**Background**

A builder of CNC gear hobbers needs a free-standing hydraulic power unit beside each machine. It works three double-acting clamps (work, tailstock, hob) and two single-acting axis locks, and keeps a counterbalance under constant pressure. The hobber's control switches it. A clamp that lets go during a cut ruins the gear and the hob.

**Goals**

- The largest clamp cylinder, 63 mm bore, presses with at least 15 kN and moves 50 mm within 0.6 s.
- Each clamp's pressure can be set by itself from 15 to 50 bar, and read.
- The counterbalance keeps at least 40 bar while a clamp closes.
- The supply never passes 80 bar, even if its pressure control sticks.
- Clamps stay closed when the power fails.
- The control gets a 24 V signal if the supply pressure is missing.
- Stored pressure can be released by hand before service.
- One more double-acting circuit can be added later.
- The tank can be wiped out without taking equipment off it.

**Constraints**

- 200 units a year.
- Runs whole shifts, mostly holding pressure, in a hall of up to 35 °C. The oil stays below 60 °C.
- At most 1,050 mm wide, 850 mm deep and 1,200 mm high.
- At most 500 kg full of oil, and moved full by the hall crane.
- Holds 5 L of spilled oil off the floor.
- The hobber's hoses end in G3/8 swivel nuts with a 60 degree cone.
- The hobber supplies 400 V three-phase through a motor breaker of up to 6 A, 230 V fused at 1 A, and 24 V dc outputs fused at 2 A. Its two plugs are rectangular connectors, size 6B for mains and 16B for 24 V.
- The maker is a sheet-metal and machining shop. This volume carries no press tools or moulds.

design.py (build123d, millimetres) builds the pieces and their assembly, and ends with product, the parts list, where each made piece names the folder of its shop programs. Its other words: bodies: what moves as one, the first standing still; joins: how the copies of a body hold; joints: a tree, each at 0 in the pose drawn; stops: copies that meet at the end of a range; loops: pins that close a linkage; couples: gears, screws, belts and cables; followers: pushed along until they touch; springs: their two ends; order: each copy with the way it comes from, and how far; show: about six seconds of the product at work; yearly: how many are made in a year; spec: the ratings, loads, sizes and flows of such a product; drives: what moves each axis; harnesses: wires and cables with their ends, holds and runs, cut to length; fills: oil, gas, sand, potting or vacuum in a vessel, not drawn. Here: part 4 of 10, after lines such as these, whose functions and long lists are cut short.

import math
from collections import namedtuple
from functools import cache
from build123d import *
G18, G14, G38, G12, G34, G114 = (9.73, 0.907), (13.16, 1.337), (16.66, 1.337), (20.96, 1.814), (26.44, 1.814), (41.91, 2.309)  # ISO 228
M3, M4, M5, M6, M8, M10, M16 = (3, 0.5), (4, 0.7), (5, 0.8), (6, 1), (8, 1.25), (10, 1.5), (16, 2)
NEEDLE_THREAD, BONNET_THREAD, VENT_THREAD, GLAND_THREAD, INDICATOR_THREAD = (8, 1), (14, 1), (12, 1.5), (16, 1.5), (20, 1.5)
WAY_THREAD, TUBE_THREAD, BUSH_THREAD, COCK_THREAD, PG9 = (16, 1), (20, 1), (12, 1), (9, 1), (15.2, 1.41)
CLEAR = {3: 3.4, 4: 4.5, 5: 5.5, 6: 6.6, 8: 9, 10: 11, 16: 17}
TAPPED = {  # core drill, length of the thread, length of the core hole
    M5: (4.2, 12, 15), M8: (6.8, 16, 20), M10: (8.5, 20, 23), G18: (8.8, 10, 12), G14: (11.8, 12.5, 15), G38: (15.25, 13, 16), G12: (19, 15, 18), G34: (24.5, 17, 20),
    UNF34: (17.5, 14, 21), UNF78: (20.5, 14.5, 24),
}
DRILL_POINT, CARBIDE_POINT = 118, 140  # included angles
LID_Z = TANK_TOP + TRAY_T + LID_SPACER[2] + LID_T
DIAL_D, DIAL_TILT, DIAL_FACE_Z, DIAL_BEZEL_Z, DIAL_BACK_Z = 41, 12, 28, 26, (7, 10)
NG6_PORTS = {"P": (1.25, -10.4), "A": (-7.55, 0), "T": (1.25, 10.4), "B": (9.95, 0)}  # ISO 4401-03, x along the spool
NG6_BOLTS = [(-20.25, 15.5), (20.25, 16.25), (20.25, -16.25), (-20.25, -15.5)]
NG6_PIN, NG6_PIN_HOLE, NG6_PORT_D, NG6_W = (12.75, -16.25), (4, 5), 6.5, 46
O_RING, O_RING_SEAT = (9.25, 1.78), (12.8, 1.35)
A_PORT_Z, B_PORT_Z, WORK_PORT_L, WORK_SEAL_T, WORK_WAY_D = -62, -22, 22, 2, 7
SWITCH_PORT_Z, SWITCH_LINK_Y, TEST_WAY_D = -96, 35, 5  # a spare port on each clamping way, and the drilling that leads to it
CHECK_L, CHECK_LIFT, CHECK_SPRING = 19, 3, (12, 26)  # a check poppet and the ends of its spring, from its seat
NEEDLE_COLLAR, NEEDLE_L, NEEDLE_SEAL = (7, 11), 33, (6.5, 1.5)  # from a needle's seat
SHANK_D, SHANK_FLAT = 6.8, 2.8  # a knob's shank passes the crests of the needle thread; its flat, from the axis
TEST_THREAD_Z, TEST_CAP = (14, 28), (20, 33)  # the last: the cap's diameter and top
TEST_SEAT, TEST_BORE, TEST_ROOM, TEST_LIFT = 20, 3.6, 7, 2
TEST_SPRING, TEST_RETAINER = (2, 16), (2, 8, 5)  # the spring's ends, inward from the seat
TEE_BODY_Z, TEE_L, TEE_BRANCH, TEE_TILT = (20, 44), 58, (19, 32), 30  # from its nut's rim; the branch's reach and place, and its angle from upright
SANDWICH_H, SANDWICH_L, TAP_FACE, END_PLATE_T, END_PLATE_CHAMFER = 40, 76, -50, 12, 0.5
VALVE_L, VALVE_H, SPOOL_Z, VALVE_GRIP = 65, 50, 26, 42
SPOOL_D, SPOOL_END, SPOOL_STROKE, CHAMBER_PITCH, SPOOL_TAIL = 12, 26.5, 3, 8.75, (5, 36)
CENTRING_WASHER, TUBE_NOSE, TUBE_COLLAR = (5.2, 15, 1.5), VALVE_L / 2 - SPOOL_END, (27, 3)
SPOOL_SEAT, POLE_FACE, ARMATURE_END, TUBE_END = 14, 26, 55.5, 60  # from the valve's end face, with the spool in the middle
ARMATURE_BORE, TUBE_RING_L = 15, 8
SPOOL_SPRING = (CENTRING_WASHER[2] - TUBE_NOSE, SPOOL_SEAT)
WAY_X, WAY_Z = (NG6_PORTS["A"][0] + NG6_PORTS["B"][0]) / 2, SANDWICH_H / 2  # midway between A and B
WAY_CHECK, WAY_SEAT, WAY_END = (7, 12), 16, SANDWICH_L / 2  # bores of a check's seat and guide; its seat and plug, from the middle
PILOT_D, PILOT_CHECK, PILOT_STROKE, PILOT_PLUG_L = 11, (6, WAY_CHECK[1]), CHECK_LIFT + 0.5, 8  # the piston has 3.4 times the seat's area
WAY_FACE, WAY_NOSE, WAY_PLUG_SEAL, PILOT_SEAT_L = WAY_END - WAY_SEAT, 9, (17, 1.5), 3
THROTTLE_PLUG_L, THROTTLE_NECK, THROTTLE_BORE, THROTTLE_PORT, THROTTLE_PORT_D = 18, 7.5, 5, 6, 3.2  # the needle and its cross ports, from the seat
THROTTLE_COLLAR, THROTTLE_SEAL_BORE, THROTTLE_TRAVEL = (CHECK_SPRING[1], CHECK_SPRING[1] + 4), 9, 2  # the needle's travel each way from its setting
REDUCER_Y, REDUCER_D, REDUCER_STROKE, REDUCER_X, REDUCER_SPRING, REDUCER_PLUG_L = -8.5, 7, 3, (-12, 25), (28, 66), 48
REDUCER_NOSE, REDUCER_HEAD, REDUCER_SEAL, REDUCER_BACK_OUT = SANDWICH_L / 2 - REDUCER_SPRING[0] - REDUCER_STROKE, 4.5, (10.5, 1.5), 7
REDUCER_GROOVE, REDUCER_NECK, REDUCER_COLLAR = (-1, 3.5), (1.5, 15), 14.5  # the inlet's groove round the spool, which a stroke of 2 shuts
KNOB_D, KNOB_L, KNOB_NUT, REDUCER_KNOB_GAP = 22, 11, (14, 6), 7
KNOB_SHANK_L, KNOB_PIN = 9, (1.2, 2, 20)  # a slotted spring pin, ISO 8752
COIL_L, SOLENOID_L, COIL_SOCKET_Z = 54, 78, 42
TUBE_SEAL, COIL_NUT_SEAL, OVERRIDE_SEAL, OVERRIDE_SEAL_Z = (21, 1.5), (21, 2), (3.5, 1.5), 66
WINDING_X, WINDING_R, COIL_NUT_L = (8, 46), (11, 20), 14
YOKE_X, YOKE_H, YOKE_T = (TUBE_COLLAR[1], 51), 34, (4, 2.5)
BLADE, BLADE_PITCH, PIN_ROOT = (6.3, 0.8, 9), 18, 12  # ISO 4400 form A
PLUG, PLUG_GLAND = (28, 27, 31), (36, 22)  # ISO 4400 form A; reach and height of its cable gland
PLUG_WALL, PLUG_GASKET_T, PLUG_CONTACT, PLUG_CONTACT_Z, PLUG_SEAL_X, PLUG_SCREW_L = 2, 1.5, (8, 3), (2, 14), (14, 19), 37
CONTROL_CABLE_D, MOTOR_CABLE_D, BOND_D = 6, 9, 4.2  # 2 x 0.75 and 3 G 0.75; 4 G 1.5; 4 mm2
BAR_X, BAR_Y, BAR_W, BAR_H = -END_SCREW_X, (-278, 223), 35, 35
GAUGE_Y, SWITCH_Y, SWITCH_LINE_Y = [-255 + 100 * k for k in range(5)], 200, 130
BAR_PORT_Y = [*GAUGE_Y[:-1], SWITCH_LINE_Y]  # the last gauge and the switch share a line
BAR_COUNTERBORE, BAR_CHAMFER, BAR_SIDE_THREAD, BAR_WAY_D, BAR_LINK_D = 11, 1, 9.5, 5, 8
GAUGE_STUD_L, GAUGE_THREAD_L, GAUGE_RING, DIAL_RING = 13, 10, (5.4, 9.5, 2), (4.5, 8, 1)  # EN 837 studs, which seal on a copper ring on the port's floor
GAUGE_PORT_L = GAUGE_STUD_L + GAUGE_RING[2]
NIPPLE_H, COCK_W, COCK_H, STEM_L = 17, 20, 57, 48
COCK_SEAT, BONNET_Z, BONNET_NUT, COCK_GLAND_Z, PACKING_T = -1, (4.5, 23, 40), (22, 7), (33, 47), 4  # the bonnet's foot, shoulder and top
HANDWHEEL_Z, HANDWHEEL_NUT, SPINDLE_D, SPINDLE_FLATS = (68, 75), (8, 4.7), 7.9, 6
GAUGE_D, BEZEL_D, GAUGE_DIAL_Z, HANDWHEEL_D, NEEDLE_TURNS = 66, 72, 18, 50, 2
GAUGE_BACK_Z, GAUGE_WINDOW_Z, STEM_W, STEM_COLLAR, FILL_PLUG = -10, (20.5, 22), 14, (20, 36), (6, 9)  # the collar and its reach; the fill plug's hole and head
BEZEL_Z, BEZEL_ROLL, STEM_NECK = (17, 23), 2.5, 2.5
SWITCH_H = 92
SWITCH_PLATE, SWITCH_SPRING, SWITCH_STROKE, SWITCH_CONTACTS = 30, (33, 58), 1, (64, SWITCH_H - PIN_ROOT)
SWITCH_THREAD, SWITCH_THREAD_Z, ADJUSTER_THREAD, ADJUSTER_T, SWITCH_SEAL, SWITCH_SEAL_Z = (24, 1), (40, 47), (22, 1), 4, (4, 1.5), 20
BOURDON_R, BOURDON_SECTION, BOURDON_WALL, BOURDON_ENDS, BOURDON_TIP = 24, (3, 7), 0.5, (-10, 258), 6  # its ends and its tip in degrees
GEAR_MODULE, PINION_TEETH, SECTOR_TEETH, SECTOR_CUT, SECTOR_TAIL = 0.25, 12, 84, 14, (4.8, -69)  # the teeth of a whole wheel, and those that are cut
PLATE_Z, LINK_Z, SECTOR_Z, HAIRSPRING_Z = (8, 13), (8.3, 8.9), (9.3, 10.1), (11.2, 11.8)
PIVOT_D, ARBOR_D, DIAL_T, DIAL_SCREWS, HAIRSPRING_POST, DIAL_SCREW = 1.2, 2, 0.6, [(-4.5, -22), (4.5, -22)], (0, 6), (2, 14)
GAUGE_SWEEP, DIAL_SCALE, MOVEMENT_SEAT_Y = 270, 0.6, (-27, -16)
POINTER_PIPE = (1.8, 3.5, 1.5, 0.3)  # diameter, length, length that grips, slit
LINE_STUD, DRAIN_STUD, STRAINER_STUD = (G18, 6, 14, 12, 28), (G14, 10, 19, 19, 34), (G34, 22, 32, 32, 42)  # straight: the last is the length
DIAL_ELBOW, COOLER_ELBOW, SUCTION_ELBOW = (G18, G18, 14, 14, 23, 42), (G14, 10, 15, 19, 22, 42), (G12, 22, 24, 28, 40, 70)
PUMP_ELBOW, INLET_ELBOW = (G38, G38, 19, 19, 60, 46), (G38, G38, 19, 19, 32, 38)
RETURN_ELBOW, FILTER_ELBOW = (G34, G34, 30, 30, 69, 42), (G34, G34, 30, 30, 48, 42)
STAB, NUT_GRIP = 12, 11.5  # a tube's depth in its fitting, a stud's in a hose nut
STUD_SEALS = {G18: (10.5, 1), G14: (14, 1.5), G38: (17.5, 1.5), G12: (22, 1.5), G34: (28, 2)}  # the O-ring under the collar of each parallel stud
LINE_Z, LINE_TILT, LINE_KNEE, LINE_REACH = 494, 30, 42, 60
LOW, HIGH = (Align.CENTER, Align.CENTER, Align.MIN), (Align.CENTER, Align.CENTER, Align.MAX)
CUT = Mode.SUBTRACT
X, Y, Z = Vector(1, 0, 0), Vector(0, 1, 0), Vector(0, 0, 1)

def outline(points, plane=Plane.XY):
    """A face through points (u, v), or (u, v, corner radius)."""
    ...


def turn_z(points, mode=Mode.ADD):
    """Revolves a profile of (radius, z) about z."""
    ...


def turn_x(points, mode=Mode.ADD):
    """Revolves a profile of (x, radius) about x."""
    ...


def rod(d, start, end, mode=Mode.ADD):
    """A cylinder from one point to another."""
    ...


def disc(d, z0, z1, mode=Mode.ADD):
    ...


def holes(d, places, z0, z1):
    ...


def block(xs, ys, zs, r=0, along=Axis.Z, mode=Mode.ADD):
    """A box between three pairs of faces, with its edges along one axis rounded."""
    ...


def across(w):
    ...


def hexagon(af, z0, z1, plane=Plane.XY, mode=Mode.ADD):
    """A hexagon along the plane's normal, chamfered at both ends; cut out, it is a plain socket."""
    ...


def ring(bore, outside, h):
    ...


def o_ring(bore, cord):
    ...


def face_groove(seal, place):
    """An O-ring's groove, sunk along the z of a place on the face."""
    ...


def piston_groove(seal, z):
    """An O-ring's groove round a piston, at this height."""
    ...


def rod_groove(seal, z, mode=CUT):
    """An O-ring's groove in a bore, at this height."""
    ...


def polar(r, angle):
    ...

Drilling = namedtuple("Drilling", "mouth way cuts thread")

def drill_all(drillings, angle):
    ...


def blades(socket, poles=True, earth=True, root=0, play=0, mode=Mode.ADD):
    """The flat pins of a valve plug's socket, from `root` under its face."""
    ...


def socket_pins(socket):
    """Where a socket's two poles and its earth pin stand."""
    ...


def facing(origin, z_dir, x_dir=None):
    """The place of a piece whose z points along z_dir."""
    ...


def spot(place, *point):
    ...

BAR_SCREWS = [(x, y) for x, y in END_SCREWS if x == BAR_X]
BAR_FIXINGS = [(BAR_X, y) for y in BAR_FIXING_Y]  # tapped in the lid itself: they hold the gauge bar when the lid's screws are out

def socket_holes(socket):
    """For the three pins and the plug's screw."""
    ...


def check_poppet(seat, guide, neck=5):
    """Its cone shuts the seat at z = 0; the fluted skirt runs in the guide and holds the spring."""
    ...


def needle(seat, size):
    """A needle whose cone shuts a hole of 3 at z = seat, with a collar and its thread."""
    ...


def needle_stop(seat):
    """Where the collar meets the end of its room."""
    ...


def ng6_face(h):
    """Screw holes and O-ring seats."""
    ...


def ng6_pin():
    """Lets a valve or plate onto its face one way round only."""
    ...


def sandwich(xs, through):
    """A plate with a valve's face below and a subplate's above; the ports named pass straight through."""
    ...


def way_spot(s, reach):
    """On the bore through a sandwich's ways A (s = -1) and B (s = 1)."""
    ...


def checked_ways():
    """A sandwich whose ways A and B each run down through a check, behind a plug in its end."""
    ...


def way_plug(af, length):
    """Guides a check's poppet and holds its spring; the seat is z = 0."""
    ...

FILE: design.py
def make_pilot_check():
    with BuildPart() as valve:
        checked_ways()
        rod(PILOT_D, way_spot(-1, WAY_SEAT), way_spot(1, WAY_SEAT), CUT)
        for s in (-1, 1):
            rod(WAY_CHECK[1], way_spot(s, WAY_SEAT - PILOT_SEAT_L), way_spot(s, WAY_SEAT), CUT)
    return valve.part


def make_pilot_seat():
    """Pressed in after the piston."""
    return ring(*PILOT_CHECK, PILOT_SEAT_L)


def make_pilot_plug():
    with BuildPart() as plug:
        way_plug(24, PILOT_PLUG_L)
    return plug.part


def make_pilot_poppet():
    with BuildPart() as poppet:
        check_poppet(*PILOT_CHECK)
    return poppet.part


def make_pilot_piston():
    """Pressure in one way drives its pin against the other way's poppet."""
    with BuildPart() as piston:
        disc(PILOT_D - 0.02, *across(6))
        disc(2.5, *across(2 * (WAY_SEAT - 2)))
    return piston.part


def make_throttle_valve():
    with BuildPart() as valve:
        checked_ways()
    return valve.part


def make_throttle_plug():
    """The needle's O-ring runs in its plain bore over the whole travel; the bore's end stops the needle outward."""
    with BuildPart() as plug:
        way_plug(22, THROTTLE_PLUG_L)
        disc(THROTTLE_SEAL_BORE, WAY_FACE, THROTTLE_STOP, CUT)
        disc(NEEDLE_THREAD[0], WAY_FACE, THROTTLE_FACE, CUT)
    return plug.part


def make_throttle_poppet():
    """Oil that comes back passes its four cross ports, which the needle half covers, and its bore: 3.5 bar at 20 L/min when wide open. The needle has no seat, and so never traps oil."""
    with BuildPart() as poppet:
        check_poppet(*WAY_CHECK, THROTTLE_NECK)
        disc(THROTTLE_BORE, -2, CHECK_L, CUT)
        for way in (X, Y):
            rod(THROTTLE_PORT_D, Z * THROTTLE_PORT - way * THROTTLE_NECK, Z * THROTTLE_PORT + way * THROTTLE_NECK, CUT)
    return poppet.part


def knob_pin_hole(foot):
    """Across a knob that stands on z = foot, and its shank."""
    rod(KNOB_PIN[1], *[(x, 0, foot + KNOB_SHANK_L / 2) for x in across(KNOB_D + 2)], CUT)


def knob_screw(start, foot):
    """A fine thread from z = start, and a plain shank for the knob, which is pinned on once the screw is through its plug and locknut."""
    disc(NEEDLE_THREAD[0], start, foot)
    disc(SHANK_D, foot, foot + KNOB_SHANK_L)
    knob_pin_hole(foot)


def make_valve_knob():
    with BuildPart() as knob:
        disc(KNOB_D, 0, KNOB_L)
        chamfer(knob.edges().sort_by(Axis.Z)[-1], 1)
        disc(SHANK_D, 0, KNOB_SHANK_L + 0.5, CUT)
        knob_pin_hole(0)
    return knob.part


def make_knob_pin():
    with BuildPart() as pin:
        add(ring(*KNOB_PIN))
        block((0, KNOB_PIN[1]), across(0.2), (0, KNOB_PIN[2]), mode=CUT)
    return pin.part


THROTTLE_FACE, REDUCER_FACE = WAY_FACE + THROTTLE_PLUG_L, SANDWICH_L / 2 + REDUCER_PLUG_L
THROTTLE_KNOB_Z, REDUCER_KNOB_Z = THROTTLE_FACE + KNOB_NUT[1] + THROTTLE_TRAVEL, REDUCER_FACE + KNOB_NUT[1] + REDUCER_KNOB_GAP
THROTTLE_STOP, REDUCER_ROOM = THROTTLE_COLLAR[1] + THROTTLE_TRAVEL, REDUCER_SPRING[1] + REDUCER_HEAD + REDUCER_BACK_OUT


def make_throttle_needle():
    """Goes into its plug from the inside. Two turns out, wide open, its collar meets the plug; two turns in, its knob meets the locknut."""
    with BuildPart() as screw:
        disc(THROTTLE_BORE - 0.04, THROTTLE_PORT, THROTTLE_COLLAR[0])
        disc(THROTTLE_SEAL_BORE - 0.1, *THROTTLE_COLLAR)
        piston_groove(NEEDLE_SEAL, sum(THROTTLE_COLLAR) / 2)
        knob_screw(THROTTLE_COLLAR[1], THROTTLE_KNOB_Z)
    return screw.part


def make_knob_locknut():
    return nut(NEEDLE_THREAD[0], *KNOB_NUT)


def tapped_sandwich(through, source):
    """A sandwich with a G1/8 gauge port in its front end."""
    sandwich((TAP_FACE, SANDWICH_L / 2), through)
    rod(G18[0], (TAP_FACE, 0, WAY_Z), (TAP_FACE + 10, 0, WAY_Z), CUT)
    rod(3, (TAP_FACE + 8, -2, WAY_Z), (*source, WAY_Z), CUT)


def make_tapping_plate():
    with BuildPart() as plate:
        tapped_sandwich("PABT", NG6_PORTS["P"])
    return plate.part


def make_reducing_valve():
    """P comes up to the spool's neck and leaves it upward. The reduced pressure stands before the spool and at the gauge port; the spring's room drains to T."""
    (front, rear), inlet, tank = REDUCER_X, NG6_PORTS["P"], NG6_PORTS["T"]
    on_axis = lambda x: (x, REDUCER_Y, WAY_Z)
    with BuildPart() as valve:
        tapped_sandwich("ABT", (front - 3, REDUCER_Y))
        for d, x0, x1 in ((4.5, front - 6, front), (REDUCER_D, front, rear), (REDUCER_D + 2, *REDUCER_GROOVE), (REDUCER_COLLAR + 0.5, rear, SANDWICH_L / 2),
                          (WAY_THREAD[0], SANDWICH_L / 2 - REDUCER_NOSE, SANDWICH_L / 2)):
            rod(d, on_axis(x0), on_axis(x1), CUT)
        holes(NG6_PORT_D, [inlet], 0, 10)
        block(REDUCER_GROOVE, (REDUCER_Y - 4, REDUCER_Y + 2), (8, WAY_Z), mode=CUT)
        rod(5, on_axis(inlet[0] + 11), (*inlet, SANDWICH_H - 6), CUT)
        holes(NG6_PORT_D, [inlet], SANDWICH_H - 9, SANDWICH_H)
        rod(2, (rear + 4, REDUCER_Y, WAY_Z), (rear + 4, tank[1], WAY_Z), CUT)
        rod(2.5, (rear + 6, tank[1] - 1.5, WAY_Z), (tank[0], tank[1] - 1.5, WAY_Z), CUT)
    return valve.part


def make_reducing_bonnet():
    """Its nose ends the spool's stroke, at any setting."""
    face = SANDWICH_L / 2
    with BuildPart() as bonnet:
        hexagon(22, face, REDUCER_FACE)
        disc(WAY_THREAD[0], face - REDUCER_NOSE, face)
        face_groove(WAY_PLUG_SEAL, Pos(0, 0, face))
        disc(13, 0, REDUCER_ROOM, CUT)
        disc(NEEDLE_THREAD[0], 0, REDUCER_FACE, CUT)
    return bonnet.part


def make_reducing_spool():
    """Open at rest: its front land shuts P as the reduced pressure, which comes through its bore, overcomes the spring."""
    (front, rear), r, neck, collar = REDUCER_X, REDUCER_D / 2 - 0.01, REDUCER_NECK, REDUCER_COLLAR / 2
    with BuildPart() as spool:
        turn_z([(0, front), (r, front), (r, neck[0]), (1.75, neck[0]), (1.75, neck[1]), (r, neck[1]), (r, rear + 0.5), (collar, rear + 0.5), (collar, REDUCER_SPRING[0]), (0, REDUCER_SPRING[0])])
        block((6, collar), across(3), (rear, REDUCER_SPRING[0]), mode=CUT)  # a notch vents the spring's room
        disc(1.5, front, 8, CUT)
        rod(1.2, (-2, 0, 7), (2, 0, 7), CUT)
    return spool.part


def make_reducing_spring():
    """Wire 2, 11 active coils, 45.5 free, 26 solid, 16.7 N/mm."""
    return ring(7.6, 11.6, REDUCER_SPRING[1] - REDUCER_SPRING[0])


def make_reducing_screw():
    """Bears on the spring alone. It stands at 41 bar: seven turns out give 11 bar, and four and a half in the full 60."""
    head = REDUCER_SPRING[1]
    with BuildPart() as screw:
        disc(12.9, head, head + REDUCER_HEAD)
        piston_groove(REDUCER_SEAL, head + REDUCER_HEAD / 2)
        knob_screw(head + REDUCER_HEAD, REDUCER_KNOB_Z)
    return screw.part


def make_valve_body():
    """Five chambers, T A P B T, round the spool's bore."""
    mid = NG6_PORTS["P"][0]
    with BuildPart() as body:
        block(across(VALVE_L), across(NG6_W), (0, VALVE_H), 3, Axis.X)
        ng6_face(VALVE_H)
        ng6_pin()
        holes(9, NG6_BOLTS, VALVE_GRIP, VALVE_H)
        holes(NG6_PORT_D, NG6_PORTS.values(), 0, 9)
        for k, ys in zip(range(-2, 3), ((7, 11.5), (-3, 3), (-13, -7), (-3, 3), (7, 11.5))):
            xs = (mid + k * CHAMBER_PITCH - 2.25, mid + k * CHAMBER_PITCH + 2.25)
            block(xs, across(20), (SPOOL_Z - 10, SPOOL_Z + 10), mode=CUT)
            block(xs, ys, (5, SPOOL_Z), mode=CUT)
        block((mid - 2 * CHAMBER_PITCH, mid + 2 * CHAMBER_PITCH), (7, 11.5), (5, 13), mode=CUT)
        rod(SPOOL_D, (-VALVE_L / 2, 0, SPOOL_Z), (VALVE_L / 2, 0, SPOOL_Z), CUT)
        for s in (-1, 1):
            rod(TUBE_THREAD[0], (s * SPOOL_END, 0, SPOOL_Z), (s * VALVE_L / 2, 0, SPOOL_Z), CUT)
    return body.part


def make_valve_spool():
    """In the middle P is shut, and A and B are open to T. Flats on the end lands vent the tubes to T."""
    mid, r, (tail, end) = NG6_PORTS["P"][0], SPOOL_D / 2 - 0.015, SPOOL_TAIL
    half = lambda s: [(mid + s * 5.5, 3), (mid + s * 5.5, r), (mid + s * 10, r), (mid + s * 10, 3), (mid + s * 21, 3), (mid + s * 21, r), (s * SPOOL_END, r), (s * SPOOL_END, tail / 2), (s * end, tail / 2), (s * end, 0)]
    with BuildPart() as spool:
        turn_x([*reversed(half(-1)), *half(1)])
        for s in (-1, 1):
            block((mid + s * 20, s * end), across(SPOOL_D), (r - 0.8, r), mode=CUT)
    return spool.part


def make_centring_washer():
    """Its spring brings it back onto the body, and the spool with it to the middle."""
    _, outside, t = CENTRING_WASHER
    with BuildPart() as washer:
        add(ring(*CENTRING_WASHER))
        with PolarLocations(outside / 2, 2, 90):
            Box(4, 2, t, align=LOW, mode=CUT)
    return washer.part


def make_valve_spring():
    return ring(8.6, 11, SPOOL_SPRING[1] - SPOOL_SPRING[0])


def make_valve_push_pin():
    with BuildPart() as pin:
        disc(4, SPOOL_TAIL[1] - VALVE_L / 2, POLE_FACE + SPOOL_STROKE)
    return pin.part


def make_valve_armature():
    """Runs in oil, which passes through its two holes."""
    with BuildPart() as armature:
        disc(ARMATURE_BORE - 0.2, POLE_FACE + SPOOL_STROKE, ARMATURE_END)
        holes(2, [(0, y) for y in across(10)], POLE_FACE, ARMATURE_END)
    return armature.part


def make_valve_end_plug():
    """Holds the spring at an end that has no solenoid."""
    with BuildPart() as plug:
        disc(TUBE_THREAD[0], -TUBE_NOSE, 0)
        disc(TUBE_COLLAR[0], 0, TUBE_COLLAR[1])
        hexagon(22, TUBE_COLLAR[1], SPOOL_SEAT + 4)
        disc(16, -TUBE_NOSE, 0, CUT)
        disc(12, 0, SPOOL_SEAT, CUT)
        face_groove(TUBE_SEAL, Pos(0, 0, 0))
    return plug.part


def make_valve_pole():
    """Screws into the valve's end face, and holds the spring; the axis is x."""
    r, (collar, collar_t) = TUBE_THREAD[0] / 2, TUBE_COLLAR
    with BuildPart() as pole:
        turn_x([(-TUBE_NOSE, 8), (-TUBE_NOSE, r), (0, r), (0, collar / 2), (collar_t, collar / 2), (collar_t, r), (POLE_FACE, r), (POLE_FACE, 2.2), (SPOOL_SEAT, 2.2), (SPOOL_SEAT, 6), (0, 6), (0, 8)])
        face_groove(TUBE_SEAL, facing((0, 0, 0), X))
    return pole.part


def make_valve_tube_ring():
    """Not magnetic, so that the flux crosses the working gap: over 30 N at the start of the stroke, and 60 N as the spool opens."""
    return ring(ARMATURE_BORE, TUBE_THREAD[0], TUBE_RING_L)


def make_valve_core_tube():
    """Guides the armature and the hand override. Both go in by its open end, which is then welded to the ring."""
    r, bore, start, end = TUBE_THREAD[0] / 2, ARMATURE_BORE / 2, POLE_FACE + TUBE_RING_L, COIL_L + COIL_NUT_L
    with BuildPart() as tube:
        turn_x([(start, bore), (start, r), (end, r), (end, 6), (SOLENOID_L, 6), (SOLENOID_L, 3.02), (TUBE_END, 3.02), (TUBE_END, bore)])
    return tube.part


def make_valve_override_pin():
    """Pushed in with a tool, it shifts the spool without current."""
    with BuildPart() as pin:
        disc(8, ARMATURE_END + SPOOL_STROKE, TUBE_END)
        disc(6, TUBE_END, SOLENOID_L - 1)
        piston_groove(OVERRIDE_SEAL, OVERRIDE_SEAL_Z)
    return pin.part


COIL_SOCKET = Pos(COIL_L / 2, 0, COIL_SOCKET_Z)


def make_valve_winding():
    """Its two ends are the socket's blades."""
    (x0, x1), (inner, outer) = WINDING_X, WINDING_R
    with BuildPart() as winding:
        turn_x([(x0, inner), (x0, outer), (x1, outer), (x1, inner)])
        blades(COIL_SOCKET, earth=False, root=COIL_SOCKET_Z - inner)
    return winding.part


def make_valve_yoke():
    """Leads the flux round the winding; a strap joins it to the socket's earth blade."""
    (x0, x1), (end, side), (w, t, _), strap = YOKE_X, YOKE_T, BLADE, NG6_W / 2 - 1
    with BuildPart() as yoke:
        block(YOKE_X, across(NG6_W), across(YOKE_H))
        block((x0 + end, x1 - end), across(NG6_W - 2 * side), across(YOKE_H), mode=CUT)
        rod(TUBE_THREAD[0], (0, 0, 0), (COIL_L, 0, 0), CUT)
        block((x0, x0 + t), across(w), (YOKE_H / 2, strap))
        block((x0, (COIL_L - BLADE_PITCH + t) / 2), across(w), (strap - t, strap))
        blades(COIL_SOCKET, poles=False, root=COIL_SOCKET_Z - strap)
    return yoke.part


def make_valve_coil():
    """Bobbin, skin and socket, moulded round the winding and the yoke."""
    with BuildPart() as coil:
        block((0, COIL_L), across(NG6_W), across(NG6_W), 4, Axis.X)
        block((COIL_L / 2 - 15, COIL_L / 2 + 15), across(30), (NG6_W / 2, COIL_SOCKET_Z), 2)
        add([make_valve_winding(), make_valve_yoke()], mode=CUT)
        rod(TUBE_THREAD[0], (0, 0, 0), (COIL_L, 0, 0), CUT)
        rod(TUBE_COLLAR[0] + 0.4, (0, 0, 0), (TUBE_COLLAR[1], 0, 0), CUT)
        holes(M3[0], [(COIL_L / 2, 0)], COIL_SOCKET_Z - 8, COIL_SOCKET_Z)
    return coil.part


def make_coil_nut():
    """Holds the coil on its tube; it bears on z = 0."""
    with BuildPart() as cap:
        turn_z([(0, 0), (19, 0), (19, 4), (16, 8), (0, 8)])
        hexagon(29, 8, SOLENOID_L - COIL_L - 2)
        disc(TUBE_THREAD[0], 0, COIL_NUT_L, CUT)
        disc(12.4, 0, SOLENOID_L - COIL_L, CUT)
        face_groove(COIL_NUT_SEAL, Pos(0, 0, 0))
    return cap.part


# ---------------------------------------------------------------- valve plugs: the socket's face is z = 0, and the gland points along x

PLUG_AXIS, PLUG_NUT_X = facing(Z * PLUG_GLAND[1], X), PLUG_GLAND[0] - 10
PLUG_ROOM = [across(size - 2 * PLUG_WALL) for size in PLUG[:2]]


def make_plug_housing():
    (l, w, h), on_axis = PLUG, lambda x: spot(PLUG_AXIS, 0, 0, x)
    with BuildPart() as housing:
        block(across(l), across(w), (PLUG_GASKET_T, h), 2.5)
        rod(17.8, on_axis(0), on_axis(PLUG_NUT_X))
        block(*PLUG_ROOM, (0, h - PLUG_WALL), 1, mode=CUT)
        rod(8, on_axis(0), on_axis(PLUG_NUT_X), CUT)
        rod(PG9[0], on_axis(PLUG_SEAL_X[0]), on_axis(PLUG_NUT_X), CUT)
        disc(CLEAR[3], 0, h, CUT)
    return housing.part


def make_plug_gasket():
    with BuildPart() as gasket:
        block(across(PLUG[0]), across(PLUG[1]), (0, PLUG_GASKET_T), 2.5)
        blades(Pos(0, 0, 0), play=0.2, mode=CUT)
        disc(CLEAR[3], 0, PLUG_GASKET_T, CUT)
    return gasket.part


def make_plug_insert():
    foot, top = PLUG_CONTACT_Z
    with BuildPart() as insert:
        block(*PLUG_ROOM, (PLUG_GASKET_T, top - 2), 1)
        blades(Pos(0, 0, 0), play=0.2, mode=CUT)
        with Locations(*socket_pins(Pos(0, 0, foot))):
            Box(*PLUG_CONTACT, top, align=LOW, mode=CUT)
        disc(CLEAR[3], 0, top, CUT)
    return insert.part


def make_plug_contact():
    """A fork for the blade below, a clamp for the core above."""
    (w, t), (foot, top) = PLUG_CONTACT, PLUG_CONTACT_Z
    with BuildPart() as contact:
        block(across(w), across(t), PLUG_CONTACT_Z)
        block(across(w), across(BLADE[1]), (foot, BLADE[2] + 0.5), mode=CUT)
        disc(1.6, top - 3.5, top, CUT)
    return contact.part


def make_plug_seal():
    return ring(CONTROL_CABLE_D, PG9[0], PLUG_SEAL_X[1] - PLUG_SEAL_X[0])


def make_plug_nut():
    """Squeezes the seal onto the cable."""
    with BuildPart() as part:
        disc(PG9[0], PLUG_SEAL_X[1], PLUG_NUT_X)
        hexagon(17, PLUG_NUT_X, PLUG_GLAND[0])
        disc(9, 0, PLUG_GLAND[0], CUT)
    return part.part


def make_o_ring():
    return o_ring(*O_RING)


# ---------------------------------------------------------------- gauges: dials face +z, with their top to +y

def bar_drillings():
    """Each G1/4 port on top has a flat floor for its sealing ring, and a way from there down to the height of the G1/8 ports in the side."""
    z, drillings = LINE_Z - LID_Z, []
    for y in (*GAUGE_Y, SWITCH_Y):
        drillings.append(Drilling(Vector(0, y, BAR_H), -Z, (("drill", TAPPED[G14][0], TAPPED[G14][1]), ("drill", BAR_WAY_D, BAR_H - z + 3), ("counterbore", TAPPED[G14][0], GAUGE_PORT_L),
                                                             ("tap", G14[0], TAPPED[G14][1])), G14))
    for y in BAR_PORT_Y:
        drillings.append(Drilling(Vector(BAR_W / 2, y, z), -X, (("drill", TAPPED[G18][0], BAR_SIDE_THREAD + 2), ("drill", 4, BAR_W / 2), ("tap", G18[0], BAR_SIDE_THREAD)), G18))
    for _, y in BAR_SCREWS + BAR_FIXINGS:
        drillings.append(Drilling(Vector(0, y, BAR_H), -Z, (("drill", CLEAR[6], BAR_H + 1), ("counterbore", 11, BAR_COUNTERBORE)), None))
    return drillings


# A plugged way from the rear end joins the switch and the last gauge to their line
BAR_LINK = Drilling(Vector(0, BAR_Y[1], LINE_Z - LID_Z), -Y, (("drill", TAPPED[G18][0], TAPPED[G18][2] + 2), ("drill", BAR_LINK_D, BAR_Y[1] - SWITCH_LINE_Y + 3), ("tap", G18[0], TAPPED[G18][1])), G18)
BAR_DRILLINGS = [*bar_drillings(), BAR_LINK]


def make_gauge_bar():
    with BuildPart() as bar:
        block(across(BAR_W), BAR_Y, (0, BAR_H))
        chamfer(bar.edges().group_by(Axis.Z)[-1], BAR_CHAMFER)
        drill_all(BAR_DRILLINGS, CARBIDE_POINT)
    return bar.part


def make_gauge_nipple():
    """Both ends seal on copper edge rings, which stay tight through the further turn that aims the cock."""
    ends = -GAUGE_STUD_L, NIPPLE_H + GAUGE_STUD_L
    with BuildPart() as nipple:
        disc(GAUGE_RING[1] + 1, *ends)
        disc(G14[0], -GAUGE_THREAD_L, NIPPLE_H + GAUGE_THREAD_L)
        hexagon(16, 3.5, NIPPLE_H - 3.5)
        disc(BAR_WAY_D, *ends, CUT)
    return nipple.part


def make_cock_body():
    h = COCK_H / 2
    with BuildPart() as body:
        block(across(COCK_W), (-h, h), across(COCK_W))
        chamfer(body.edges(), 1.5)
        disc(BONNET_THREAD[0], BONNET_Z[0], COCK_W / 2, CUT)
        disc(9, COCK_SEAT, COCK_W / 2, CUT)
        disc(3, -7, COCK_SEAT, CUT)
        for s, z in ((-1, -5.5), (1, 2)):
            rod(G14[0], (0, s * h, 0), (0, s * (h - GAUGE_PORT_L), 0), CUT)
            rod(2.5, (0, s * (h - GAUGE_PORT_L + 1), 0), (0, 0, z), CUT)
    return body.part


def make_cock_bonnet():
    """Carries the spindle's thread, and keeps the spindle in."""
    foot, shoulder, top = BONNET_Z
    with BuildPart() as bonnet:
        disc(BONNET_THREAD[0], foot, top)
        disc(17, COCK_W / 2, shoulder)
        disc(COCK_THREAD[0] + 1, foot, needle_stop(COCK_SEAT), CUT)
        disc(COCK_THREAD[0], foot, top, CUT)
    return bonnet.part


def make_cock_packing():
    return ring(SPINDLE_D, BONNET_THREAD[0], PACKING_T)


def make_cock_gland():
    foot, top = COCK_GLAND_Z
    with BuildPart() as gland:
        hexagon(BONNET_NUT[0], foot, top)
        disc(BONNET_THREAD[0], foot, BONNET_Z[2] + PACKING_T, CUT)
        disc(SPINDLE_D + 0.2, foot, top, CUT)
    return gland.part


def make_cock_spindle():
    top = HANDWHEEL_Z[1]
    with BuildPart() as spindle:
        needle(COCK_SEAT, COCK_THREAD)
        disc(SPINDLE_D, COCK_SEAT + NEEDLE_L, top)
        for s in (-1, 1):
            block((s * SPINDLE_FLATS / 2, s * SPINDLE_D), across(SPINDLE_D), HANDWHEEL_Z, mode=CUT)
        disc(M5[0], top, top + 5)
    return spindle.part


def make_cock_handwheel():
    r, (seat, top) = HANDWHEEL_D / 2, HANDWHEEL_Z
    with BuildPart() as wheel:
        with BuildSketch(Plane.XY.offset(seat)):
            Circle(r - 6)
            with PolarLocations(r - 7, 6, 30):
                Circle(7)
            with PolarLocations(r - 11, 6, 30):
                Circle(4.5, mode=CUT)
            Rectangle(SPINDLE_FLATS, SPINDLE_D, mode=CUT)
        extrude(amount=top - seat)
    return wheel.part


SECTOR_AT = (0, -GEAR_MODULE * (PINION_TEETH + SECTOR_TEETH) / 2)
TAIL_AT, EYE_AT = Vector(SECTOR_AT) + Vector(polar(*SECTOR_TAIL)), Vector(polar(BOURDON_R, BOURDON_ENDS[0] - BOURDON_TIP / 2))
DIAL_MOVEMENT_Z = DIAL_FACE_Z - DIAL_SCALE * GAUGE_DIAL_Z


def small(piece):
    """A piece of the movement, at the clogging dial's size."""
    with BuildPart() as part:
        add(piece)
        scale(by=DIAL_SCALE)
    return part.part


def bourdon_arc(start, end, inset=0, mode=Mode.ADD):
    """The tube's flat oval section, revolved from one angle to another."""
    w, h = [size - 2 * inset for size in BOURDON_SECTION]
    with BuildSketch(Plane.XZ.rotated((0, 0, start))) as section:
        with Locations((BOURDON_R, 0)):
            SlotOverall(h, w, rotation=90)
    revolve(section.sketch, Axis.Z, end - start, mode=mode)


def make_gauge_tube(wall=BOURDON_WALL):
    """The Bourdon tube: the pressure opens it, and its tip moves 3 mm."""
    with BuildPart() as tube:
        bourdon_arc(*BOURDON_ENDS)
        bourdon_arc(*BOURDON_ENDS, wall, CUT)
    return tube.part


def link_pin(at, z):
    """From z, through an eye of the link, with a head beyond it."""
    end, way = (LINK_Z[1], 1) if z < LINK_Z[0] else (LINK_Z[0], -1)
    rod(PIVOT_D, at + Z * z, at + Z * (end + way * 0.05))
    rod(ARBOR_D, at + Z * (end + way * 0.05), at + Z * (end + way * 0.25))


def make_gauge_tip():
    """Shuts the tube, and carries the link on a post."""
    with BuildPart() as tip:
        bourdon_arc(BOURDON_ENDS[0] - BOURDON_TIP, BOURDON_ENDS[0], -BOURDON_WALL)
        rod(ARBOR_D, EYE_AT, EYE_AT + Z * (LINK_Z[0] - 0.05))
        link_pin(EYE_AT, 0)
    return tip.part


def make_gauge_link():
    with BuildPart() as link:
        with BuildSketch(Plane.XY.offset(LINK_Z[0])):
            SlotCenterPoint((TAIL_AT + EYE_AT) / 2, EYE_AT, 2.4)
            with Locations(TAIL_AT, EYE_AT):
                Circle(PIVOT_D / 2 + 0.02, mode=CUT)
        extrude(amount=LINK_Z[1] - LINK_Z[0])
    return link.part


def gear_tooth(teeth):
    """An involute tooth of 20 degrees about +x, shortened and thinned for play; its flanks are arcs."""
    pitch = GEAR_MODULE * teeth / 2
    base, root, tip = pitch * math.cos(math.radians(20)), pitch - 1.4 * GEAR_MODULE, pitch + 0.8 * GEAR_MODULE
    involute = lambda r: math.degrees(math.tan(math.acos(base / r)) - math.acos(base / r))
    foot = max(base, root + 0.05)
    flank = [(r, 82 / teeth + involute(pitch) - involute(r)) for r in (foot, (foot + tip) / 2, tip)]
    with BuildSketch() as tooth:
        with BuildLine():
            left, right = [[polar(r, s * angle) for r, angle in flank] for s in (1, -1)]
            ThreePointArc(*left)
            ThreePointArc(*right)
            Line(left[-1], right[-1])
            Polyline(left[0], polar(root, flank[0][1]), polar(root, -flank[0][1]), right[0])
        make_face()
    return tooth.sketch


def gear_root(teeth):
    return GEAR_MODULE * (teeth / 2 - 1.25)


def arbor(at, top):
    """Its pivots run in the frame and the bridge."""
    rod(PIVOT_D, (*at, PLATE_Z[0] - 0.9), (*at, top))
    rod(ARBOR_D, (*at, PLATE_Z[0] + 0.03), (*at, PLATE_Z[1] - 0.03))


def make_gauge_sector():
    """The link draws its tail round, and its teeth turn the pinion seven times as far."""
    pitch, root = 360 / SECTOR_TEETH, gear_root(SECTOR_TEETH)
    first = 90 - (SECTOR_CUT - 3) * pitch
    edges = first - pitch, first + SECTOR_CUT * pitch
    with BuildPart() as sector:
        with BuildSketch(Plane.XY.offset(SECTOR_Z[0]).shift_origin((*SECTOR_AT, SECTOR_Z[0]))):
            Polygon((0, 0), *[polar(2 * root, angle) for angle in edges], align=None)
            Circle(root, mode=Mode.INTERSECT)
            with PolarLocations(0, SECTOR_CUT, first, SECTOR_CUT * pitch):
                add(gear_tooth(SECTOR_TEETH))
            SlotCenterPoint(Vector(polar(*SECTOR_TAIL)) / 2, polar(*SECTOR_TAIL), 3)
            Circle(2.2)
            with Locations(polar(0.65 * root, sum(edges) / 2)):
                Circle(2, mode=CUT)
        extrude(amount=SECTOR_Z[1] - SECTOR_Z[0])
        arbor(SECTOR_AT, PLATE_Z[1] + 0.9)
        link_pin(TAIL_AT, SECTOR_Z[0])
    return sector.part


def make_gauge_pinion():
    with BuildPart() as pinion:
        with BuildSketch(Plane.XY.offset(SECTOR_Z[0] - 0.3)):
            Circle(gear_root(PINION_TEETH))
            with PolarLocations(0, PINION_TEETH, 270 + 180 / PINION_TEETH):
                add(gear_tooth(PINION_TEETH))
        extrude(amount=SECTOR_Z[1] - SECTOR_Z[0] + 0.6)
        arbor((0, 0), GAUGE_DIAL_Z + 1.5)
    return pinion.part


def make_gauge_hairspring():
    """Three turns, from a collet on the pinion's arbor to an eye on the frame's post; it takes up the play of the teeth."""
    collet, t, halves = ARBOR_D / 2 + 0.4, 0.08, 6
    inner, outer = collet - t, HAIRSPRING_POST[1] - collet + t
    crossings = [(-1) ** k * (inner + (outer - inner) * k / halves) for k in range(halves + 1)]
    with BuildPart() as spring:
        with BuildSketch(Plane.XY.offset(HAIRSPRING_Z[0])):
            with BuildLine():
                for side in across(t):
                    for a, b in zip(crossings, crossings[1:]):
                        CenterArc((0, (a + b) / 2), abs(b - a) / 2 + side, math.copysign(90, a), 180)
                for y in (inner, outer):
                    Line((0, y - t / 2), (0, y + t / 2))
            make_face()
            with Locations((0, 0), HAIRSPRING_POST):
                Circle(collet)
                Circle(ARBOR_D / 2, mode=CUT)
        extrude(amount=HAIRSPRING_Z[1] - HAIRSPRING_Z[0])
    return spring.part


def movement_plate(z, posts_to):
    """A plate 1 thick, with the bearings of both arbors and a hollow post for each dial screw."""
    extrude(outline([(-7.5, -24.5, 2), (7.5, -24.5, 2), (2.5, 8, 2), (-2.5, 8, 2)], Plane.XY.offset(z)), 1, dir=Z)
    for x, y in DIAL_SCREWS:
        rod(3.5, (x, y, z), (x, y, posts_to))
    holes(DIAL_SCREW[0] + 0.1, DIAL_SCREWS, z, posts_to)
    holes(PIVOT_D + 0.04, [(0, 0), SECTOR_AT], z, z + 1)


def make_gauge_frame():
    with BuildPart() as frame:
        movement_plate(STEM_W / 2, PLATE_Z[1])
        rod(ARBOR_D, (*HAIRSPRING_POST, PLATE_Z[0]), (*HAIRSPRING_POST, PLATE_Z[1]))
    return frame.part


def make_gauge_bridge():
    with BuildPart() as bridge:
        movement_plate(PLATE_Z[1], GAUGE_DIAL_Z - DIAL_T)
    return bridge.part


def make_gauge_dial_screw():
    return pan_screw(*DIAL_SCREW)


def dial(d):
    """A face with fifty divisions; every fifth tick is long."""
    z, r = GAUGE_DIAL_Z, 0.43 * d
    with BuildPart() as face:
        disc(d, z - DIAL_T, z)
        with BuildSketch(Plane.XY.offset(z)):
            for ticks, length, w in ((50, 2.5, 0.3), (10, 5, 0.7)):
                with PolarLocations(r - length / 2, ticks + 1, 90 - GAUGE_SWEEP / 2, GAUGE_SWEEP, endpoint=True):
                    Rectangle(length, w)
        extrude(amount=-0.25, mode=CUT)
        holes(DIAL_SCREW[0] + 0.1, [(0, 0), *DIAL_SCREWS], z - DIAL_T, z)
    return face.part


def make_gauge_dial():
    return dial(GAUGE_D - 2.2)


def make_dial_face():
    return small(dial((DIAL_D - 5.2) / DIAL_SCALE))


def make_gauge_pointer():
    """At zero; a drop-shaped tail balances it. Its pipe reaches through the dial, and is slit into two jaws that spring onto the pinion's arbor."""
    z, (pipe, length, grip, slit) = GAUGE_DIAL_Z + 0.5, POINTER_PIPE
    with BuildPart() as hand:
        extrude(outline([(24.5, -0.2), (24.5, 0.2), (0, 1.1), (-3, 0.8), (-9, 2.4, 1.5), (-12, 0, 1), (-9, -2.4, 1.5), (-3, -0.8), (0, -1.1)], Plane.XY.offset(z).rotated((0, 0, 90 + GAUGE_SWEEP / 2))), 0.5, dir=Z)
        disc(5, z, z + 0.8)
        disc(pipe, z - length, z)
        disc(PIVOT_D - 0.02, z - length, z, CUT)
        disc(PIVOT_D + 0.02, z - length + grip, z + 0.8, CUT)
        block(across(pipe), across(slit), (z - length, z), mode=CUT)
    return hand.part


def make_movement_seat():
    """The block that the tube is soldered into and the movement is screwed on. The oil comes to it under the tube's middle line."""
    mouth = Vector(polar(BOURDON_R, BOURDON_ENDS[1]))
    with BuildPart() as seat:
        block(across(STEM_W), MOVEMENT_SEAT_Y, across(STEM_W))
        bourdon_arc(BOURDON_ENDS[1] - 15, BOURDON_ENDS[1], mode=CUT)
        rod(2, mouth - X, Y * mouth.Y, CUT)
        holes(DIAL_SCREW[0], DIAL_SCREWS, GAUGE_DIAL_Z - DIAL_SCREW[1], STEM_W / 2)
    return seat.part

def make_gauge_stem():
    with BuildPart() as stem:
        add(make_movement_seat())
        block(across(STEM_W), (STEM_NECK - STEM_L, MOVEMENT_SEAT_Y[0]), across(STEM_W))
        rod(G14[0], (0, STEM_NECK - STEM_L, 0), (0, -STEM_L - GAUGE_THREAD_L, 0))
        rod(GAUGE_RING[1] + 1, (0, -STEM_L, 0), (0, -STEM_L - GAUGE_STUD_L, 0))
        rod(3, (0, -STEM_L - GAUGE_STUD_L, 0), (0, 2 - BOURDON_R, 0), CUT)
    return stem.part


def make_gauge_case():
    """A drawn cup with a collar for the stem, and a flange that the bezel is rolled over."""
    r, back, rim, (collar, reach) = GAUGE_D / 2, GAUGE_BACK_Z, GAUGE_WINDOW_Z[0], STEM_COLLAR
    with BuildPart() as case:
        turn_z([(0, back), (r, back, 3), (r, rim - 1), (r + 2, rim - 1), (r + 2, rim), (0, rim)])
        block(across(collar), (-reach, 4 - r), across(collar - 3), 5, Axis.Y)
        turn_z([(0, back + 1), (r - 1, back + 1, 2), (r - 1, rim), (0, rim)], CUT)
        block(across(STEM_W), (-STEM_L, -20), across(STEM_W), mode=CUT)
        rod(FILL_PLUG[0], (0, 0, 0), (0, r + 1, 0), CUT)
    return case.part


def make_gauge_fill_plug():
    """Shuts the hole that the glycerine goes in by; the case's outside is z = 0."""
    hole, head = [d / 2 for d in FILL_PLUG]
    with BuildPart() as plug:
        turn_z([(0, -3), (hole, -3), (hole + 0.6, -1.3), (hole, -1.3), (hole, 0), (head, 0), (head, 1.5, 1), (0, 1.5)])
    return plug.part


def make_gauge_bezel():
    """Rolled over the window and the case's flange."""
    r, outside, (rim, top), (back, front) = GAUGE_D / 2, BEZEL_D / 2, GAUGE_WINDOW_Z, BEZEL_Z
    with BuildPart() as bezel:
        turn_z([(r, back), (outside, back, BEZEL_ROLL), (outside, front, BEZEL_ROLL), (r - 2, front), (r - 2, top), (r + 1, top), (r + 1, rim), (r + 2, rim), (r + 2, rim - 1), (r, rim - 1)])
    return bezel.part


def make_gauge_window():
    with BuildPart() as window:
        disc(GAUGE_D + 2, *GAUGE_WINDOW_Z)
    return window.part


def make_gauge_marker():
    """Clips round the bezel and marks the set pressure."""
    r, (back, front) = BEZEL_D / 2, BEZEL_Z
    section = [(r, front, BEZEL_ROLL), (r, back, BEZEL_ROLL), (r - 2.8, back), (r - 2.8, back - 2), (r + 3, back - 2, 4), (r + 3, front + 3, 5), (r - 7, front + 3, 6), (r - 13, front + 1.2), (r - 13, front)]
    with BuildPart() as marker:
        revolve(outline(section, Plane.XZ.rotated((0, 0, 82))), Axis.Z, 16)
    return marker.part


def make_dial_stem():
    """Back entry; the thread's shoulder is z = 0. An arm behind the movement leads the oil to the tube."""
    (back, floor), w, seat = DIAL_BACK_Z, DIAL_SCALE * STEM_W, DIAL_MOVEMENT_Z - DIAL_SCALE * STEM_W / 2
    way, tube = (floor + seat) / 2, DIAL_SCALE * polar(BOURDON_R, BOURDON_ENDS[1])[1]
    with BuildPart() as stem:
        add(Pos(0, 0, DIAL_MOVEMENT_Z) * small(make_movement_seat()))
        disc(G18[0], -8, 0)
        hexagon(14, 0, back)
        block(across(w), across(w), DIAL_BACK_Z)
        block(across(w), (DIAL_SCALE * MOVEMENT_SEAT_Y[0], w / 2), (floor, seat))
        disc(3, -8, way + 1, CUT)
        rod(1.5, (0, 0, way), (0, tube, way), CUT)
        holes(1.8, [(0, tube)], way - 1, DIAL_MOVEMENT_Z + 1)
    return stem.part


def make_dial_case():
    r, (back, floor) = DIAL_D / 2, DIAL_BACK_Z
    with BuildPart() as case:
        turn_z([(0, back), (r, back, 3), (r, DIAL_BEZEL_Z), (r + 0.5, DIAL_BEZEL_Z), (r + 0.5, 33, 1.5), (r - 2.5, 33), (r - 2.5, floor), (0, floor)])
        block(*[across(DIAL_SCALE * STEM_W)] * 2, DIAL_BACK_Z, mode=CUT)
    return case.part


def make_dial_window():
    with BuildPart() as window:
        disc(DIAL_D - 5, 31, 32.5)
    return window.part


SWITCH_SOCKET = Pos(0, 0, SWITCH_H) * Rot(0, 0, 90)


def make_switch_contacts():
    """A snap-action block, under the roots of the socket's poles."""
    with BuildPart() as contacts:
        block(across(20), across(8), SWITCH_CONTACTS, 1)
    return contacts.part


def make_pressure_switch():
    """The pressure port, with the piston's bore and the foot of the spring's room."""
    shoulder, top = SWITCH_THREAD_Z
    with BuildPart() as switch:
        disc(22, 0, 26)
        hexagon(27, 26, shoulder)
        disc(SWITCH_THREAD[0], shoulder, top)
        for d, z0, z1 in ((G14[0], 0, GAUGE_PORT_L), (SWITCH_SEAL[0], 0, top), (20, SWITCH_PLATE, top)):
            disc(d, z0, z1, CUT)
        rod_groove(SWITCH_SEAL, SWITCH_SEAL_Z)
    return switch.part


def make_switch_housing():
    foot, neck = SWITCH_THREAD_Z
    with BuildPart() as housing:
        disc(28, foot, SWITCH_H)
        for d, z0, z1 in ((SWITCH_THREAD[0], foot, neck), (ADJUSTER_THREAD[0], neck, SWITCH_H), (SWITCH_THREAD[0], SWITCH_CONTACTS[1], SWITCH_H)):
            disc(d, z0, z1, CUT)
    return housing.part


def make_switch_adjuster():
    """Loads the spring, and so sets the switching pressure; a peg spanner turns it."""
    with BuildPart() as adjuster:
        add(ring(4.5, ADJUSTER_THREAD[0], ADJUSTER_T))
        holes(2, [(0, y) for y in across(17)], ADJUSTER_T / 2, ADJUSTER_T)
    return adjuster.part


def make_switch_socket():
    with BuildPart() as socket:
        disc(SWITCH_THREAD[0], -PIN_ROOT, 0)
        socket_holes(Pos(0, 0, 0))
    return socket.part


def make_switch_piston():
    """The oil lifts it against its spring, onto the contact block."""
    with BuildPart() as piston:
        disc(3.98, GAUGE_PORT_L + 1, SWITCH_CONTACTS[0] - SWITCH_STROKE)
        disc(18, SWITCH_PLATE, SWITCH_SPRING[0])
    return piston.part


def make_switch_spring():
    return ring(12, 16, SWITCH_SPRING[1] - SWITCH_SPRING[0])


# ---------------------------------------------------------------- fittings, tubes and hoses

def stud_length(thread):
    return {G18: 8, G14: 10, G38: 12, G12: 14, G34: 16}[thread]


def bite_nut(tube, af, end, plane):
    """Union nut and bite ring, up to `end` along the plane's normal."""
    hexagon(af, end - 0.8 * af - 3, end, plane)
    rod(tube, plane.origin + plane.z_dir * (end - STAB), plane.origin + plane.z_dir * end, CUT)


def sealing_collar(port):
    """Bears on the port's face at z = 0, and holds the stud's O-ring."""
    bore, cord = STUD_SEALS[port]
    disc(bore + 2 * cord + 2.5, 0, cord + 0.5)
    face_groove(STUD_SEALS[port], Pos(0, 0, 0))


def stud_fitting(port, tube, af, nut, length, sealed=True):
    """Seats on z = 0; the tube comes in from +z."""
    with BuildPart() as fitting:
        disc(port[0], -stud_length(port), 0)
        hexagon(af, 0, 8)
        if sealed:
            sealing_collar(port)
        disc(0.8 * nut, 8, length - STAB)
        bite_nut(tube, nut, length, Plane.XY)
        disc(min(tube - 2, port[0] - 5), -stud_length(port), length, CUT)
    return fitting.part


def elbow_body(af):
    """The forged knee, with its two spanner flats; the corner is the origin."""
    half, arm = af / 2, 0.75 * af
    with BuildPart() as body:
        extrude(outline([(-half, -arm), (half, -arm), (half, -half), (arm, -half), (arm, half), (-half, half, half)], Plane.XZ), half, both=True)
        ends = body.faces().sort_by(Axis.X)[-1].edges() + body.faces().sort_by(Axis.Z)[0].edges()
        fillet([edge for edge in body.edges().filter_by(Axis.Y, reverse=True) if edge not in ends], af / 5)
    return body.part


def elbow_fitting(port, outlet, af, nut, reach, leg, adjustable=True):
    """Seats on z = 0 and turns toward +x. The outlet is a tube's diameter, a hose's thread, or the G1/8 port of a gauge."""
    side, bore = Plane((0, 0, reach), z_dir=X), port[0] - 5.5
    with BuildPart() as fitting:
        disc(port[0], -stud_length(port), 0)
        disc(max(0.9 * af, port[0] + 2), 0, reach - af / 2)
        if adjustable:  # it is aimed, and its locknut then clamps the O-ring; the two are one piece here
            hexagon(af + 3, 0, 8)
            sealing_collar(port)
        add(Pos(0, 0, reach) * elbow_body(af))
        if outlet == G18:
            rod(12, side.origin, (leg - 12, 0, reach))
            hexagon(nut, leg - 12, leg, side)
            rod(G18[0], (leg - 9, 0, reach), (leg, 0, reach), CUT)
        elif isinstance(outlet, tuple):
            rod(outlet[0], side.origin, (leg, 0, reach))
        else:
            rod(0.8 * nut, side.origin, (leg - STAB, 0, reach))
            if leg > 60:
                hexagon(nut - 2, 0.75 * af, leg - 0.8 * nut - 7, side)
            bite_nut(outlet, nut, leg, side)
            bore = min(bore, outlet - 2)
        disc(bore, -stud_length(port), reach + 0.3 * bore, CUT)
        rod(bore - 0.2, side.origin, (leg, 0, reach), CUT)
    return fitting.part


def make_line_stud():
    return stud_fitting(*LINE_STUD)


def make_drain_stud():
    return stud_fitting(*DRAIN_STUD)


def make_strainer_stud():
    """It lies under the oil, and needs no seal."""
    return stud_fitting(*STRAINER_STUD, sealed=False)


def make_dial_elbow():
    return elbow_fitting(*DIAL_ELBOW)


def make_cooler_elbow():
    """Its taper thread, ISO 7-1 R1/4, seals with PTFE tape wherever it points; it is drawn parallel."""
    return elbow_fitting(*COOLER_ELBOW, adjustable=False)


def make_suction_elbow():
    return elbow_fitting(*SUCTION_ELBOW)


def make_pump_elbow():
    return elbow_fitting(*PUMP_ELBOW)


def make_inlet_elbow():
    return elbow_fitting(*INLET_ELBOW)


def make_return_elbow():
    return elbow_fitting(*RETURN_ELBOW)


def make_filter_elbow():
    return elbow_fitting(*FILTER_ELBOW)


def make_work_port():
    """G3/8 male on both ends, with a 60 degree cone for the hobber's hose."""
    with BuildPart() as adapter:
        disc(G38[0], -12, WORK_PORT_L)
        hexagon(22, 0, 8)
        turn_z([(0, -12), (4.5, -12), (4.5, WORK_PORT_L - 4), (6.8, WORK_PORT_L), (0, WORK_PORT_L)], CUT)
    return adapter.part


def make_work_port_seal():
    return ring(17.3, 23.8, WORK_SEAL_T)


def make_port_cap():
    """Shuts a work port until the hobber's hose goes on; its rim is z = 0."""
    with BuildPart() as cap:
        hexagon(22, 0, NUT_GRIP + 4)
        disc(G38[0], 0, NUT_GRIP, CUT)
    return cap.part


TEE_PORT, TEST_INWARD = facing((TEE_BRANCH[0], 0, TEE_BRANCH[1]), X), facing(Z * TEST_SEAT, -Z)


def make_test_tee():
    """Goes between a work port and its hose, with a G1/4 port in its side. Its swivel nut, whose rim is z = 0, is one piece with it."""
    with BuildPart() as tee:
        hexagon(22, 0, NUT_GRIP + 4)
        disc(G38[0], NUT_GRIP, TEE_L)
        block((-11, TEE_BRANCH[0]), across(22), TEE_BODY_Z, 3, Axis.X)
        disc(G38[0], 0, NUT_GRIP, CUT)
        turn_z([(0, 0), (4.5, 0), (4.5, TEE_L - 4), (6.8, TEE_L), (0, TEE_L)], CUT)
        for d, depth in ((G14[0], TAPPED[G14][1]), (TEST_WAY_D, TEE_BRANCH[0])):
            rod(d, TEE_PORT.position, spot(TEE_PORT, 0, 0, -depth), CUT)
    return tee.part


def make_test_coupling_body():
    """A test hose M16 x 2 screws on under pressure; its probe opens the poppet, to a gauge or to drain the line."""
    foot, top = TEST_THREAD_Z
    with BuildPart() as body:
        disc(G14[0], -stud_length(G14), foot)
        hexagon(19, 0, 8)
        sealing_collar(G14)
        disc(M16[0], foot, top)
        for d, z in ((TEST_BORE, top), (TEST_ROOM, TEST_SEAT), (TEST_RETAINER[1], TEST_SEAT - TEST_SPRING[1])):
            disc(d, -stud_length(G14), z, CUT)
    return body.part


def make_test_coupling_poppet():
    """Its cone shuts the seat at z = 0. Its stem runs in the retainer, and the shoulder there ends the lift."""
    r, stem, (head, retainer) = TEST_BORE / 2, TEST_RETAINER[0] / 2 - 0.02, TEST_SPRING
    shoulder, end = retainer - TEST_LIFT, retainer + TEST_RETAINER[2]
    with BuildPart() as poppet:
        turn_z([(0, -0.5), (r - 0.5, -0.5), (r + 0.4, 0.4), (r + 0.4, head), (1.4, head), (1.4, shoulder), (stem, shoulder), (stem, end), (0, end)])
    return poppet.part


def make_test_coupling_spring():
    """Wire 0.5, 12 active coils, 17 free, 7 solid, 1.2 N/mm."""
    return ring(3, 4, TEST_SPRING[1] - TEST_SPRING[0])
